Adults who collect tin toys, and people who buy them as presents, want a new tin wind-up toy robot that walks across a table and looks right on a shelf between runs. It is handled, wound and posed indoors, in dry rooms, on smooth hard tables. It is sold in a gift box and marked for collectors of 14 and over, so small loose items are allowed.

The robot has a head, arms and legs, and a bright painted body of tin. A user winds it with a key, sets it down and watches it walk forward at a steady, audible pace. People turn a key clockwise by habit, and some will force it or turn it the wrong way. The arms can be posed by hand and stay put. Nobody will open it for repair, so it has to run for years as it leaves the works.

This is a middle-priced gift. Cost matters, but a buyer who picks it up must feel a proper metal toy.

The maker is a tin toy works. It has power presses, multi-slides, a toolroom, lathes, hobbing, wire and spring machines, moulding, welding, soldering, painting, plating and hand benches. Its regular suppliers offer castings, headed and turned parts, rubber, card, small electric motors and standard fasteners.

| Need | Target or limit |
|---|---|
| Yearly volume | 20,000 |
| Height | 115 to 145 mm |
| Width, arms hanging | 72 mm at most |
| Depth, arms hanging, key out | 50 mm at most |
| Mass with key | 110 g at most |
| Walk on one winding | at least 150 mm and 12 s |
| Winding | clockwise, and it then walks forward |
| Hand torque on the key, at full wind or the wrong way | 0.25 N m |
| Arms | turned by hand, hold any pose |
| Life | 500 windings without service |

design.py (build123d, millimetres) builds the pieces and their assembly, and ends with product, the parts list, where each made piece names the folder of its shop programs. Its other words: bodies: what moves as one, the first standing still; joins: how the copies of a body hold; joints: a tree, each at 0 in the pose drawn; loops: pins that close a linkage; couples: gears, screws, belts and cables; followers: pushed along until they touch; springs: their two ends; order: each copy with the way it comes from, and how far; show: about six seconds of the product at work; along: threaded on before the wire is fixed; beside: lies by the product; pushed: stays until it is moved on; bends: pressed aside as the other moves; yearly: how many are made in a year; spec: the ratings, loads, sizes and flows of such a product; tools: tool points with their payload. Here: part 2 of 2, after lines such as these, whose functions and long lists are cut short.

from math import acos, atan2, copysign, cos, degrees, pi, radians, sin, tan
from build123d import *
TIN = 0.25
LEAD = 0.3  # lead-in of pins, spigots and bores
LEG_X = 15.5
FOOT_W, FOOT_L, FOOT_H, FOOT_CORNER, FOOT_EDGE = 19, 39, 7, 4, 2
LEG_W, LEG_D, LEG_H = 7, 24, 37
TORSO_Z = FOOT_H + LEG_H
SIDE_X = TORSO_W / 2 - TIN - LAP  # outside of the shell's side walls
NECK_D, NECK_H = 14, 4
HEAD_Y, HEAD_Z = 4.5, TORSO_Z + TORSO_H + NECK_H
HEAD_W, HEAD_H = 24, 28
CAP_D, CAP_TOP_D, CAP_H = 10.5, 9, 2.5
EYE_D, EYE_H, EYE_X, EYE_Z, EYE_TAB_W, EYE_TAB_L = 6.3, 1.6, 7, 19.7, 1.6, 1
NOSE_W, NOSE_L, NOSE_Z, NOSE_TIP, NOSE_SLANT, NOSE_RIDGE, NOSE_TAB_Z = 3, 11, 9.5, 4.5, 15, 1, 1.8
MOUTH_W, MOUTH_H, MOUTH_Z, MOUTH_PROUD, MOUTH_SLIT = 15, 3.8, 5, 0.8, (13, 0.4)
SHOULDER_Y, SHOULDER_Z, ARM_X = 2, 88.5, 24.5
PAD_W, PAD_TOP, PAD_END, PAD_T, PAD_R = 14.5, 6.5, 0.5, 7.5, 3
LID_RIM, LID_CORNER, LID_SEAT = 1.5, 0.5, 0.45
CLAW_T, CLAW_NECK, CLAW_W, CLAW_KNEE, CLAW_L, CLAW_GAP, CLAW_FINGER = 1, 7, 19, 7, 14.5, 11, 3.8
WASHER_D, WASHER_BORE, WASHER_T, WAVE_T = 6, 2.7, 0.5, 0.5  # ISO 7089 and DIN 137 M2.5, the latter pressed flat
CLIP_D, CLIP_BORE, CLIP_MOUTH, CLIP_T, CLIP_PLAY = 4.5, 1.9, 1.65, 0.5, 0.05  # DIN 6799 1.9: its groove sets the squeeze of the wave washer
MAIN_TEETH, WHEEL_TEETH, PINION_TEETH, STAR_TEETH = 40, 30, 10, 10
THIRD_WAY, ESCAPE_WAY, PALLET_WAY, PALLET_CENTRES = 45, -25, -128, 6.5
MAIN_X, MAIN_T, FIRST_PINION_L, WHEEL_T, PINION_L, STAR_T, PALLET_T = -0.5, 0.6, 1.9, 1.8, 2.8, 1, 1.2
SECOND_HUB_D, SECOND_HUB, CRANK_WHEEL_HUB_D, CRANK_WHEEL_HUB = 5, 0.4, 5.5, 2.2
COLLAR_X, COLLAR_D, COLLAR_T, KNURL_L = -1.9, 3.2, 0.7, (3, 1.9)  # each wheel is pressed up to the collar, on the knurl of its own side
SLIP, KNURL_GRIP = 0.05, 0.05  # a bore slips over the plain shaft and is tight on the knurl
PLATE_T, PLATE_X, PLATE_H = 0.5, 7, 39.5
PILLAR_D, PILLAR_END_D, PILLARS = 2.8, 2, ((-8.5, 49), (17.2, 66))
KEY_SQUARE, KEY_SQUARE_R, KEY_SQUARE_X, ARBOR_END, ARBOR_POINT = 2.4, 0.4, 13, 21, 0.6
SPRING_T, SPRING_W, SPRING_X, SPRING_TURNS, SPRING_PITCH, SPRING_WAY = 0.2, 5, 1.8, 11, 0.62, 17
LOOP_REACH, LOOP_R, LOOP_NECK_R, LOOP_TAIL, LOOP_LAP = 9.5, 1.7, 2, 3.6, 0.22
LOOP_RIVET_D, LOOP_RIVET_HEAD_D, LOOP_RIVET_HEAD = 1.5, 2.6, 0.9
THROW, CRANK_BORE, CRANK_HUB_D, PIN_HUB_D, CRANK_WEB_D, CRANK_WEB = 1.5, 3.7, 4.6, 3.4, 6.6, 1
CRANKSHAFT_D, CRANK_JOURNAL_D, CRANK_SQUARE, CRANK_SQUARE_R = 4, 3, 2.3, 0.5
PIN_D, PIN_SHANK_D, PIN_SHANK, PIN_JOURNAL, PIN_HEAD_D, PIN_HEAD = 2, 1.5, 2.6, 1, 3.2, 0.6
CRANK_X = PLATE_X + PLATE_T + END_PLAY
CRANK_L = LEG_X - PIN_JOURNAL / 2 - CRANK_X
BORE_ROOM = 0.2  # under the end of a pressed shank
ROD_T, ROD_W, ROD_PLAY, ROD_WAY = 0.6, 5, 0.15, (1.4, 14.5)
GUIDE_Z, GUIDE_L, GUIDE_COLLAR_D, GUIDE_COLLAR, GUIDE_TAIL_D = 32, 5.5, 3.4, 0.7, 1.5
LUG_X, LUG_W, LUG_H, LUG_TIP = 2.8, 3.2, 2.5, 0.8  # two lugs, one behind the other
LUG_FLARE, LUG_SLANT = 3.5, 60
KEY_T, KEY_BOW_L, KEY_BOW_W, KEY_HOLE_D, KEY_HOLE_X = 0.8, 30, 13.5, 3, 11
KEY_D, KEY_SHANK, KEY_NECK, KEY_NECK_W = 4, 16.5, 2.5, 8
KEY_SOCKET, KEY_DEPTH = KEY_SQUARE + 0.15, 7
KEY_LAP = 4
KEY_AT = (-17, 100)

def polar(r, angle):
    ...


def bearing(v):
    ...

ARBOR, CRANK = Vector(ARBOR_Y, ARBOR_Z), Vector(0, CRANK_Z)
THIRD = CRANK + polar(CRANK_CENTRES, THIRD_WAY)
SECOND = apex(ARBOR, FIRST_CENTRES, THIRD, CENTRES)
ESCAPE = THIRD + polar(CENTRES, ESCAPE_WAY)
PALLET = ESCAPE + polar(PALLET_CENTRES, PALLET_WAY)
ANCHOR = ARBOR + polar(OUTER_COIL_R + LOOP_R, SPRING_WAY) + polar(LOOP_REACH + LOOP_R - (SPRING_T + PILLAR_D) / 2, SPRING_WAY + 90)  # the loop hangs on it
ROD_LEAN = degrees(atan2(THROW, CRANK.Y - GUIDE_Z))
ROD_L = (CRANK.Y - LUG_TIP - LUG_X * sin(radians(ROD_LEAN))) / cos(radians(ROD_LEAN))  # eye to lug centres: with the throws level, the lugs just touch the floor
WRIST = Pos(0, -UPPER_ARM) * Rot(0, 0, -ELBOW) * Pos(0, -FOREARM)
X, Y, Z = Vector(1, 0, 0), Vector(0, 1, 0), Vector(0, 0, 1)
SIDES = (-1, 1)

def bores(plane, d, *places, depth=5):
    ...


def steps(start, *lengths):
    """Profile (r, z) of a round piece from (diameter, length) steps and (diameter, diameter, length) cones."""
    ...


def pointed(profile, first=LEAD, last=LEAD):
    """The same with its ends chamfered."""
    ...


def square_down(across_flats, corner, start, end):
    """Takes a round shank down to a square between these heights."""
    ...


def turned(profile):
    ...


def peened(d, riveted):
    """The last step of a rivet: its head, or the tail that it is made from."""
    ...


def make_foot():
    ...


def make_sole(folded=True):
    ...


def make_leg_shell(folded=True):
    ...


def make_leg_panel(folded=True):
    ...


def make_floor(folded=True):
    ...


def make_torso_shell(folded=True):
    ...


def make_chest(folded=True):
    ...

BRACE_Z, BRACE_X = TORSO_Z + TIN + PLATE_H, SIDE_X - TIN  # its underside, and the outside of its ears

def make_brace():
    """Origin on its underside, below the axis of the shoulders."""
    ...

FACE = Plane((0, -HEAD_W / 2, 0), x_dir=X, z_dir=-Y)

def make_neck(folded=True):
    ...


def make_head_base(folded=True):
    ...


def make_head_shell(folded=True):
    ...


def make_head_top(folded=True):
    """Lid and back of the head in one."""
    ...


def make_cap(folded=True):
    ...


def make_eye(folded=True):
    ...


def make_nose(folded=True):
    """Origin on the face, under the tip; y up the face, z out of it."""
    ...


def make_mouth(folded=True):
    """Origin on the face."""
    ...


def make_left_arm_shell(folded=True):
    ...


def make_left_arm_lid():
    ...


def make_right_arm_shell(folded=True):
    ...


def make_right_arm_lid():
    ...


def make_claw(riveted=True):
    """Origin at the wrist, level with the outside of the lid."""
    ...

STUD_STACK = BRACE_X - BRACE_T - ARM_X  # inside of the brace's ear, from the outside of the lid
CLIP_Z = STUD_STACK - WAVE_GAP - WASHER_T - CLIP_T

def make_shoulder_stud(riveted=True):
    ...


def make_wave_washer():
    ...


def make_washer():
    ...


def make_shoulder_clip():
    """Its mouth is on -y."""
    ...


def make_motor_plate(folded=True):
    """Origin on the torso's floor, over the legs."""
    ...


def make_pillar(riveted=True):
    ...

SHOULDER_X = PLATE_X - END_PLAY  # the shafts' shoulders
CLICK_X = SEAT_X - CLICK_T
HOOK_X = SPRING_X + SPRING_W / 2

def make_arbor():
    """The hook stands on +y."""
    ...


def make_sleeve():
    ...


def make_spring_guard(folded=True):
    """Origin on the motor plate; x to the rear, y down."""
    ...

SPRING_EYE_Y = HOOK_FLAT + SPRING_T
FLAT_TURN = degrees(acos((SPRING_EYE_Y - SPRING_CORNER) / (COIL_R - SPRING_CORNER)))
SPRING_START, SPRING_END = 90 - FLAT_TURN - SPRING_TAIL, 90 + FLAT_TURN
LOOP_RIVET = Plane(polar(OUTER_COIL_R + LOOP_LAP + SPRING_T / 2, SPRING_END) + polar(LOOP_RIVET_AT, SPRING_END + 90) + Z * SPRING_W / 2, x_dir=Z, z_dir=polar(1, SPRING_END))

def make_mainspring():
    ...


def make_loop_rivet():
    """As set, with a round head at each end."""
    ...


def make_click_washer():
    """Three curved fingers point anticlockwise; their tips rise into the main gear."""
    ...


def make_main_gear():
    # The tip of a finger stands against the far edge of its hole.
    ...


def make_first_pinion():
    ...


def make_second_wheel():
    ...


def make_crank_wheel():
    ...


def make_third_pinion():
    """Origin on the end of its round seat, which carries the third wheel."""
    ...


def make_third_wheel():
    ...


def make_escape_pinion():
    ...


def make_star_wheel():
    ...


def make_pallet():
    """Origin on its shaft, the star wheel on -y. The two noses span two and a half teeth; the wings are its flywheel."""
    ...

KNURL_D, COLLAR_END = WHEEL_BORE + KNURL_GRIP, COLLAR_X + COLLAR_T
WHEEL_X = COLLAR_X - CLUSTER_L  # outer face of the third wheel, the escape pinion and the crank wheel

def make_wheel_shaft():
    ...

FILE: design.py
CRANKSHAFT_END = CRANK_X + CRANK_BORE - BORE_ROOM
CRANK_SEAT_X = WHEEL_X + WHEEL_T + CRANK_WHEEL_HUB  # the shoulder that the crank wheel is pressed up to


def crankshaft_profile(start=-CRANKSHAFT_END):
    """Before its squares are formed."""
    knurl, point = CRANK_JOURNAL_D + SLIP + KNURL_GRIP, LEAD + (CRANK_JOURNAL_D - CRANK_SQUARE) / 2
    return pointed(steps(start, (CRANK_JOURNAL_D, WHEEL_X - start), (CRANK_JOURNAL_D, knurl, LEAD), (knurl, CRANK_SEAT_X - WHEEL_X - LEAD),
                         (CRANKSHAFT_D, SHOULDER_X - CRANK_SEAT_X), (CRANK_JOURNAL_D, CRANKSHAFT_END - SHOULDER_X)), point, point)


def make_crankshaft():
    with BuildPart() as shaft:
        with BuildSketch(Plane.XZ):
            Polygon(*crankshaft_profile(), align=None)
        revolve(axis=Axis.Z)
        for side in SIDES:
            square_down(CRANK_SQUARE, CRANK_SQUARE_R, side * CRANK_X, side * CRANKSHAFT_END)
    return shaft.part


def make_crank():
    """Origin on the face toward the motor plate; the throw is on -x."""
    web = (CRANK_L - CRANK_WEB) / 2
    with BuildPart() as crank:
        with BuildSketch(Plane.XY.offset(web)):
            Circle(CRANK_WEB_D / 2)
        extrude(amount=CRANK_WEB)
        with BuildSketch(Plane.XY.offset(web)):
            Circle(CRANK_HUB_D / 2)
        extrude(amount=-web, taper=1)
        with BuildSketch(Plane.XY.offset(web + CRANK_WEB)):
            with Locations((-THROW, 0)):
                Circle(PIN_HUB_D / 2)
        extrude(amount=web, taper=1)
        with BuildSketch():
            RectangleRounded(CRANK_SQUARE - KNURL_GRIP, CRANK_SQUARE - KNURL_GRIP, CRANK_SQUARE_R)
        extrude(amount=CRANK_BORE, mode=Mode.SUBTRACT)
        bores(Plane.XY.offset(CRANK_L), PIN_SHANK_D - KNURL_GRIP, (-THROW, 0), depth=PIN_SHANK + BORE_ROOM)
    return crank.part


def crank_pin_profile():
    return pointed(steps(-PIN_SHANK, (PIN_SHANK_D, PIN_SHANK), (PIN_D, PIN_JOURNAL), (PIN_HEAD_D, PIN_HEAD)), last=0)


def make_crank_pin():
    return turned(crank_pin_profile())


def guide_pin_profile(riveted=True):
    """Origin on the inside of the leg panel."""
    end = peened(GUIDE_TAIL_D, riveted)
    return pointed(steps(-TIN - end[1], end, (GUIDE_TAIL_D, TIN), (GUIDE_COLLAR_D, GUIDE_COLLAR), (PIN_D, GUIDE_L - GUIDE_COLLAR)), 0 if riveted else LEAD)


def make_guide_pin(riveted=True):
    return turned(guide_pin_profile(riveted))


def make_push_rod():
    """Origin in the middle of its eye."""
    way, root = PIN_D + ROD_PLAY, LUG_H - ROD_L
    with BuildPart() as rod:
        with BuildSketch():
            Circle(ROD_W / 2)
            Rectangle(ROD_W, -root, align=(Align.CENTER, Align.MAX))
            with Locations((0, root)):
                Trapezoid(2 * LUG_X + LUG_W, LUG_FLARE, LUG_SLANT, align=(Align.CENTER, Align.MIN))
            with Locations(*[(side * LUG_X, -ROD_L) for side in SIDES]):
                Circle(LUG_TIP)
                Polygon((-LUG_TIP, 0), (LUG_TIP, 0), (LUG_W / 2, LUG_H), (-LUG_W / 2, LUG_H), align=None)
            Circle(way / 2, mode=Mode.SUBTRACT)
            with Locations((0, GUIDE_Z - CRANK.Y)):
                SlotCenterToCenter(2 * THROW + 1, way, rotation=90, mode=Mode.SUBTRACT)
        extrude(amount=ROD_T / 2, both=True)
    return rod.part


# ---- Key: z along its shank, from the mouth of the socket
def make_key_shank():
    with BuildPart() as shank:
        Cylinder(KEY_D / 2, KEY_SHANK + KEY_LAP, align=(Align.CENTER, Align.CENTER, Align.MIN))
        with BuildSketch():
            RectangleRounded(KEY_SOCKET, KEY_SOCKET, KEY_SQUARE_R)
        extrude(amount=KEY_DEPTH, mode=Mode.SUBTRACT)
        Cone(KEY_SOCKET / 2 + LEAD, KEY_SOCKET / 2 - LEAD, 2 * LEAD, align=(Align.CENTER, Align.CENTER, Align.MIN), mode=Mode.SUBTRACT)
        with BuildSketch(Plane.XY.offset(KEY_SHANK)):
            Rectangle(2 * KEY_D, KEY_T)
        extrude(amount=KEY_LAP, mode=Mode.SUBTRACT)
    return shank.part


def make_key_bow():
    """Origin on the floor of the shank's slot; y along the shank."""
    with BuildPart() as bow:
        with BuildSketch():
            with Locations((0, KEY_NECK + KEY_BOW_W / 2)):
                SlotOverall(KEY_BOW_L, KEY_BOW_W)
                with GridLocations(2 * KEY_HOLE_X, 0, 2, 1):
                    Circle(KEY_HOLE_D / 2, mode=Mode.SUBTRACT)
            Polygon((-KEY_D / 2, 0), (KEY_D / 2, 0), (KEY_NECK_W / 2, KEY_NECK), (-KEY_NECK_W / 2, KEY_NECK), align=None)
        extrude(amount=KEY_T / 2, both=True)
    return bow.part


def meshed(angle, teeth, way, other_teeth):
    """The angle at which a gear meshes with one that stands at this angle, seen from it along way."""
    return way + 180 + (180 - (angle - way) * teeth) / other_teeth


def on_shaft(centre, x, angle=0):
    return Plane.YZ.offset(x).location * Pos(centre) * Rot(0, 0, angle)


if __name__ == "__main__":
    torso, head = Pos(0, 0, TORSO_Z), Pos(0, HEAD_Y, HEAD_Z)
    face = head * FACE.location
    left, right = Location(), Rot(0, 0, 180)
    halves = (left, right)
    leg = Pos(LEG_X, 0, FOOT_H)
    shoulder = Vector(SHOULDER_Y, SHOULDER_Z)
    arms = [on_shaft(shoulder, side * ARM_X) for side in (1, -1)]
    outward = (Location(), Rot(0, 180, 0))
    rod = on_shaft(CRANK - X * THROW, LEG_X, ROD_LEAN)
    arbor_angle = SPRING_WAY - SPRING_END
    second_angle = meshed(arbor_angle, MAIN_TEETH, bearing(SECOND - ARBOR), PINION_TEETH)
    third_angle = meshed(second_angle, WHEEL_TEETH, bearing(THIRD - SECOND), PINION_TEETH)
    crank_angle = meshed(third_angle, WHEEL_TEETH, THIRD_WAY + 180, WHEEL_TEETH)
    escape_angle = meshed(third_angle, WHEEL_TEETH, ESCAPE_WAY, PINION_TEETH)
    coil = on_shaft(ARBOR, SPRING_X, arbor_angle)
    foot, sole, leg_shell, leg_panel = make_foot(), make_sole(), make_leg_shell(), make_leg_panel()
    eye, claw, stud, wave_washer, washer = make_eye(), make_claw(), make_shoulder_stud(), make_wave_washer(), make_washer()
    plate, pillar, shaft, clip = make_motor_plate(), make_pillar(), make_wheel_shaft(), make_shoulder_clip()
    crank, crank_pin, guide_pin, push_rod = make_crank(), make_crank_pin(), make_guide_pin(), make_push_rod()
    key = Plane((*KEY_AT, KEY_D / 2), x_dir=Y, z_dir=X).location
    assembly = Compound(children=[
        torso * make_floor(),  # Torso floor-1
        torso * make_torso_shell(),  # Torso shell-1
        torso * make_chest(),  # Chest-1
        Pos(0, SHOULDER_Y, BRACE_Z) * make_brace(),  # Brace-1
        head * Pos(0, 0, -NECK_H) * Rot(0, 0, 90) * make_neck(),  # Neck-1
        head * make_head_base(),  # Head base-1
        head * make_head_shell(),  # Head shell-1
        head * make_head_top(),  # Head top-1
        head * Pos(0, 0, HEAD_H) * make_cap(),  # Cap-1
        *[face * Pos(side * EYE_X, EYE_Z) * eye for side in (1, -1)],  # Eye
        face * Pos(0, NOSE_Z) * make_nose(),  # Nose-1
        face * Pos(0, MOUTH_Z) * make_mouth(),  # Mouth-1
        *[half * Pos(LEG_X, 0) * foot for half in halves],  # Foot
        *[half * Pos(LEG_X, 0) * sole for half in halves],  # Sole
        *[half * leg * leg_shell for half in halves],  # Leg shell
        *[half * leg * leg_panel for half in halves],  # Leg panel
        *[half * on_shaft((0, GUIDE_Z), LEG_X - LEG_W / 2 + TIN) * guide_pin for half in halves],  # Guide pin
        *[half * rod * push_rod for half in halves],  # Push rod
        arms[0] * make_left_arm_shell(),  # Left arm shell-1
        arms[0] * make_left_arm_lid(),  # Left arm lid-1
        arms[1] * make_right_arm_shell(),  # Right arm shell-1
        arms[1] * make_right_arm_lid(),  # Right arm lid-1
        *[arm * WRIST * turn * claw for arm, turn in zip(arms, outward)],  # Claw
        *[arm * turn * stud for arm, turn in zip(arms, outward)],  # Shoulder stud
        *[arm * turn * Pos(0, 0, STUD_STACK - WAVE_T) * wave_washer for arm, turn in zip(arms, outward)],  # Wave washer
        *[arm * turn * Pos(0, 0, CLIP_Z + CLIP_T) * washer for arm, turn in zip(arms, outward)],  # Washer
        *[arm * turn * Pos(0, 0, CLIP_Z) * clip for arm, turn in zip(arms, outward)],  # Shoulder clip
        *[on_shaft((0, TORSO_Z + TIN), x) * plate for x in (PLATE_X, -PLATE_X - PLATE_T)],  # Motor plate
        *[on_shaft(centre, 0) * pillar for centre in (ANCHOR, *PILLARS)],  # Pillar
        on_shaft(ARBOR, 0, arbor_angle) * make_arbor(),  # Arbor-1
        coil * make_mainspring(),  # Mainspring-1
        coil * LOOP_RIVET.location * make_loop_rivet(),  # Loop rivet-1
        on_shaft(ARBOR, PLATE_X) * Rot(180, 0, 0) * make_spring_guard(),  # Spring guard-1
        on_shaft(ARBOR, MAIN_X, arbor_angle) * make_main_gear(),  # Main gear-1
        on_shaft(ARBOR, CLICK_X, arbor_angle) * make_click_washer(),  # Click washer-1
        on_shaft(ARBOR, -SHOULDER_X) * make_sleeve(),  # Sleeve-1
        *[on_shaft(centre, 0) * shaft for centre in (SECOND, ESCAPE, PALLET, THIRD)],  # Wheel shaft
        on_shaft(SECOND, COLLAR_END, second_angle) * make_first_pinion(),  # First pinion-1
        on_shaft(SECOND, COLLAR_X - SECOND_HUB - WHEEL_T, second_angle) * make_second_wheel(),  # Second wheel-1
        on_shaft(THIRD, WHEEL_X, third_angle) * make_third_pinion(),  # Third pinion-1
        on_shaft(THIRD, WHEEL_X, third_angle) * make_third_wheel(),  # Third wheel-1
        on_shaft(CRANK, WHEEL_X, crank_angle) * make_crank_wheel(),  # Crank wheel-1
        on_shaft(ESCAPE, WHEEL_X, escape_angle) * make_escape_pinion(),  # Escape pinion-1
        on_shaft(ESCAPE, COLLAR_END, PALLET_WAY + 180 / STAR_TEETH) * make_star_wheel(),  # Star wheel-1
        on_shaft(PALLET, COLLAR_END, PALLET_WAY - 90) * make_pallet(),  # Pallet-1
        on_shaft(CRANK, 0) * make_crankshaft(),  # Crankshaft-1
        *[half * on_shaft(CRANK, CRANK_X) * crank for half in halves],  # Crank
        *[half * on_shaft(CRANK - X * THROW, CRANK_X + CRANK_L) * crank_pin for half in halves],  # Crank pin
        key * make_key_shank(),  # Key shank-1
        key * Pos(0, 0, KEY_SHANK) * Rot(90, 0, 0) * make_key_bow(),  # Key bow-1
    ])

RED, SILVER, TINPLATE = "#d3141e paint", "#c6c9ce paint", "steel DC01"


def made(name, material, finish, **more):
    return {name: {"folder": name.lower().replace(" ", "_"), "material": material, "finish": finish, **more}}


def put(copies, way=None, travel=20):
    return {"put": copies.split(", "), **({"from": list(way), "travel": travel} if way is not None else {})}


def group(name, *steps):
    return {"group": name, "steps": list(steps)}


def hinge(name, on, moves, centre, x=0, **more):
    return {"name": name, "type": "hinge", "on": on, "moves": moves, "at": [x, centre.X, centre.Y], "axis": [1, 0, 0], **more}


HANDS = (("left", 1, 1), ("right", 2, -1))  # the robot's own side, its copy number, and its side in x
CLAW_AT = (on_shaft((SHOULDER_Y, SHOULDER_Z), ARM_X + LID_RIM) * WRIST * Pos(0, -CLAW_L)).position
STRIDE = 360 * WHEEL_TEETH / PINION_TEETH  # of the escape shaft, for one turn of the cranks
product = {
    "name": "Tin wind-up robot",
    "yearly": 20000,
    "pieces": {
        **made("Torso floor", TINPLATE, RED, set=True),
        **made("Torso shell", TINPLATE, RED, set=True),
        **made("Chest", TINPLATE, RED, set=True),
        **made("Brace", "steel DC01", "zinc steel"),
        **made("Neck", TINPLATE, "black paint", set=True),
        **made("Head base", TINPLATE, SILVER, set=True),
        **made("Head shell", TINPLATE, RED, set=True),
        **made("Head top", TINPLATE, SILVER, set=True),
        **made("Cap", TINPLATE, RED, set=True),
        **made("Eye", TINPLATE, "#6f74bd paint", set=True),
        **made("Nose", TINPLATE, RED, set=True),
        **made("Mouth", TINPLATE, SILVER, set=True),
        **made("Foot", TINPLATE, SILVER),
        **made("Sole", TINPLATE, RED, set=True),
        **made("Leg shell", TINPLATE, RED, set=True),
        **made("Leg panel", TINPLATE, RED, set=True),
        **made("Left arm shell", TINPLATE, SILVER, set=True),
        **made("Left arm lid", TINPLATE, SILVER),
        **made("Right arm shell", TINPLATE, SILVER, set=True),
        **made("Right arm lid", TINPLATE, SILVER),
        **made("Claw", "steel DC01", RED, set=True),
        **made("Shoulder stud", "brass C260", "brass", set=True),
        "Wave washer": {"bought": "DIN137 M2.5"},
        "Washer": {"bought": "ISO7089 M2.5"},
        "Shoulder clip": {"bought": "DIN6799 1.9"},
        **made("Motor plate", "steel DC01", "zinc steel", set=True),
        **made("Pillar", "cold-heading steel C10C", "zinc steel", set=True),
        **made("Arbor", "cold-heading steel C10C", "zinc steel"),
        **made("Mainspring", "spring steel", "spring steel", flexible=True),
        **made("Click washer", "spring steel", "spring steel", flexible=True),
        **made("Sleeve", "brass C260", "brass"),
        "Loop rivet": {"bought": f"RIVET {LOOP_RIVET_D}x{LOOP_LAP + SPRING_T:g}"},
        **made("Spring guard", TINPLATE, "tin", set=True),
        **made("Main gear", "brass C260", "brass"),
        **made("First pinion", "free-cutting steel 11SMnPb30", "zinc steel"),
        **made("Second wheel", "brass C360", "brass"),
        **made("Third pinion", "brass C360", "brass"),
        **made("Third wheel", "brass C360", "brass"),
        **made("Crank wheel", "acetal (POM)", "white plastic"),
        **made("Escape pinion", "brass C360", "brass"),
        **made("Star wheel", "brass C260", "brass"),
        **made("Pallet", "steel DC01", "zinc steel"),
        **made("Wheel shaft", "cold-heading steel C10C", "zinc steel"),
        **made("Crankshaft", "cold-heading steel C10C", "zinc steel"),
        **made("Crank", "zinc", "zinc"),
        **made("Crank pin", "brass C260", "brass"),
        **made("Guide pin", "brass C260", "brass", set=True),
        **made("Push rod", "steel DC01", "zinc steel"),
        **made("Key shank", "cold-heading steel C10C", "nickel"),
        **made("Key bow", "steel DC01", "nickel"),
    },
    "bodies": {
        "frame": ["Torso floor-1"],
        "main gear": ["Main gear-1"],
        "arbor": ["Arbor-1", "Click washer-1", "Sleeve-1"],
        "second shaft": ["Wheel shaft-1", "First pinion-1", "Second wheel-1"],
        "third shaft": ["Wheel shaft-4", "Third pinion-1", "Third wheel-1"],
        "crankshaft": ["Crankshaft-1", "Crank wheel-1", "Crank-1", "Crank-2", "Crank pin-1", "Crank pin-2"],
        "escape shaft": ["Wheel shaft-2", "Escape pinion-1", "Star wheel-1"],
        "pallet": ["Wheel shaft-3", "Pallet-1"],
        **{f"{hand} rod": [f"Push rod-{n}"] for hand, n, _ in HANDS},
        **{f"{hand} arm": [f"{hand.title()} arm shell-1", f"{hand.title()} arm lid-1", f"Claw-{n}", f"Shoulder stud-{n}", f"Wave washer-{n}", f"Washer-{n}",
                           f"Shoulder clip-{n}"] for hand, n, _ in HANDS},
    },
    "joins": [
        *([f"{a}-1", f"{b}-1", "stake"] for a, b in (
            ("Torso shell", "Torso floor"), ("Chest", "Torso shell"), ("Neck", "Chest"), ("Neck", "Head base"), ("Head base", "Head shell"),
            ("Head base", "Head top"), ("Head shell", "Head top"), ("Cap", "Head top"), ("Spring guard", "Motor plate"),
            ("Left arm shell", "Left arm lid"), ("Right arm shell", "Right arm lid"))),
        *([f"{a}-{n}", f"{b}-{n}", "stake"] for n in (1, 2) for a, b in (
            ("Leg shell", "Leg panel"), ("Leg shell", "Foot"), ("Leg panel", "Foot"), ("Sole", "Foot"), ("Guide pin", "Leg panel"))),
        *([f"{a}-{n}", f"{b}-1", "stake"] for n in (1, 2) for a, b in (
            ("Leg shell", "Torso floor"), ("Leg panel", "Torso floor"), ("Motor plate", "Torso floor"), ("Motor plate", "Brace"))),
        *([f"{a}-{n}", f"{hand.title()} arm lid-1", "stake"] for hand, n, _ in HANDS for a in ("Claw", "Shoulder stud")),
        *([f"Pillar-{k}", f"Motor plate-{n}", "stake"] for k in (1, 2, 3) for n in (1, 2)),
        *([a, b, "press"] for a, b in (
            ("First pinion-1", "Wheel shaft-1"), ("Second wheel-1", "Wheel shaft-1"), ("Escape pinion-1", "Wheel shaft-2"), ("Star wheel-1", "Wheel shaft-2"),
            ("Pallet-1", "Wheel shaft-3"), ("Third pinion-1", "Wheel shaft-4"), ("Third wheel-1", "Third pinion-1"), ("Sleeve-1", "Arbor-1"),
            ("Crank wheel-1", "Crankshaft-1"), ("Crank-1", "Crankshaft-1"), ("Crank-2", "Crankshaft-1"), ("Crank pin-1", "Crank-1"), ("Crank pin-2", "Crank-2"))),
        ["Key bow-1", "Key shank-1", "weld"],
    ],
    "joints": [
        hinge("crank", "frame", "crankshaft", CRANK),
        hinge("third", "frame", "third shaft", THIRD),
        hinge("second", "frame", "second shaft", SECOND),
        hinge("main", "frame", "main gear", ARBOR),
        hinge("wind", "main gear", "arbor", ARBOR, holds_by=["Click washer-1", "Main gear-1"]),
        hinge("escape", "frame", "escape shaft", ESCAPE),
        hinge("pallet", "frame", "pallet", PALLET),  # it only rocks, 5 to 12 degrees each way between the star's teeth
        *(hinge(f"{hand} rod", "crankshaft", f"{hand} rod", CRANK - X * side * THROW, side * LEG_X) for hand, _, side in HANDS),
        *(hinge(f"{hand} shoulder", "frame", f"{hand} arm", Vector(SHOULDER_Y, SHOULDER_Z), side * SIDE_X, holds_by=[f"Wave washer-{n}", "Brace-1"])
          for hand, n, side in HANDS),
    ],
    "loops": [{"between": [f"{hand} rod", "frame"], "type": "slot", "at": [side * LEG_X, 0, GUIDE_Z], "axis": [1, 0, 0],
               "along": [0, -side * THROW, CRANK.Y - GUIDE_Z]} for hand, _, side in HANDS],
    "couples": [
        {"follows": "third", "drive": "escape", "ratio": -PINION_TEETH / WHEEL_TEETH, "between": ["Third wheel-1", "Escape pinion-1"]},
        {"follows": "crank", "drive": "third", "ratio": -1, "between": ["Crank wheel-1", "Third wheel-1"]},
        {"follows": "second", "drive": "third", "ratio": -PINION_TEETH / WHEEL_TEETH, "between": ["Second wheel-1", "Third pinion-1"]},
        {"follows": "main", "drive": "second", "ratio": -PINION_TEETH / MAIN_TEETH, "between": ["Main gear-1", "First pinion-1"]},
    ],
    "followers": [{"joint": "pallet", "between": ["Pallet-1", "Star wheel-1"], "pushed": True}],
    "bends": [["Click washer-1", "Main gear-1"]],
    "springs": [{"copy": "Mainspring-1", "from": ["frame", [HOOK_X, ANCHOR.X, ANCHOR.Y]],
                 "to": ["arbor", [HOOK_X, *tuple(ARBOR + polar(SPRING_EYE_Y, SPRING_WAY - FLAT_TURN))[:2]]]}],
    # The mainspring is the only supply: there are no cables, boards or sensors.
    "tools": [{"on": f"Claw-{n}", "at": [side * CLAW_AT.X, CLAW_AT.Y, CLAW_AT.Z], "payload_kg": 0} for _, n, side in HANDS],  # the claws are ornaments
    "beside": ["Key shank-1", "Key bow-1"],
    "order": [
        group("spring", put("Mainspring-1"), put("Loop rivet-1", (0, *tuple(polar(1, SPRING_WAY))[:2]), 5)),
        group("second shaft", put("Wheel shaft-1"), put("First pinion-1", X), put("Second wheel-1", -X)),
        group("third shaft", put("Wheel shaft-4"), put("Third pinion-1", -X), put("Third wheel-1", -X)),
        group("crankshaft", put("Crankshaft-1"), put("Crank wheel-1", -X)),
        group("escape shaft", put("Wheel shaft-2"), put("Star wheel-1", X), put("Escape pinion-1", -X)),
        group("pallet", put("Wheel shaft-3"), put("Pallet-1", X)),
        # The motor is built on the key's plate, in a nest whose bushes take the pivots and keep the shafts upright.
        group("motor", put("Motor plate-1"), put("Pillar-1, Pillar-2, Pillar-3", -X), put("Arbor-1", -X, 35), put("@spring", -X), put("Spring guard-1", -X),
              *(put(f"{name}-1", -X) for name in ("Main gear", "Click washer", "Sleeve")),
              *(put(f"@{name}", -X, 25) for name in ("second shaft", "escape shaft", "pallet", "third shaft", "crankshaft")),
              put("Motor plate-2", -X), put("Crank-1", X), put("Crank-2", -X)),
        *(group(f"{hand} leg", put(f"Leg panel-{n}"), put(f"Guide pin-{n}", X * side), put(f"Push rod-{n}", X * side), put(f"Leg shell-{n}", X * side),
                put(f"Foot-{n}", -Z), put(f"Sole-{n}", -Z)) for hand, n, side in HANDS),
        # Each stud is riveted in its lid, on its own collar, while the arm is open; in the torso it takes only two washers and a clip.
        *(group(f"{hand} arm", put(f"{hand.title()} arm lid-1"), put(f"Shoulder stud-{n}", X * -side), put(f"Claw-{n}", X * side),
                put(f"{hand.title()} arm shell-1", X * side)) for hand, n, side in HANDS),
        group("shoulders", put("Torso shell-1"), put("Brace-1", -Y, 30), *(step for hand, n, side in HANDS for step in (
            put(f"@{hand} arm", X * side), put(f"Wave washer-{n}", X * -side, 8), put(f"Washer-{n}", X * -side, 8), put(f"Shoulder clip-{n}", Z, 12)))),
        group("head top", put("Head top-1"), put("Cap-1", Z)),
        group("head", put("Head shell-1"), put("Eye-1, Eye-2, Nose-1, Mouth-1", -Y), put("@head top", Z, 35)),
        group("front", put("Chest-1"), put("Neck-1", Z), put("Head base-1", Z), put("@head", Z)),
        group("key", put("Key shank-1"), put("Key bow-1", X)),
        put("Torso floor-1"), put("@left leg", -Z), put("@right leg", -Z), put("@motor", Z), put("Crank pin-1", X), put("Crank pin-2", -X),
        put("@shoulders", Z, 60), put("@front", -Y, 45), put("@key", Z),
    ],
    "show": [
        {"move": {"left shoulder": 60, "right shoulder": -90}, "seconds": 1},
        {"move": {"wind": -360}, "seconds": 1.5},
        {"move": {"escape": -8 * STRIDE}, "seconds": 3.5, "steady": True},
    ],
    "spec": {
        "size": [2 * (ARM_X + PAD_T), None, HEAD_Z + HEAD_H + CAP_H],
        "grams": 95,
        "loads": [{"joint": "wind", "newton_metres": 0.25}],  # a hand on the key, at full wind or turning it the wrong way
    },
}
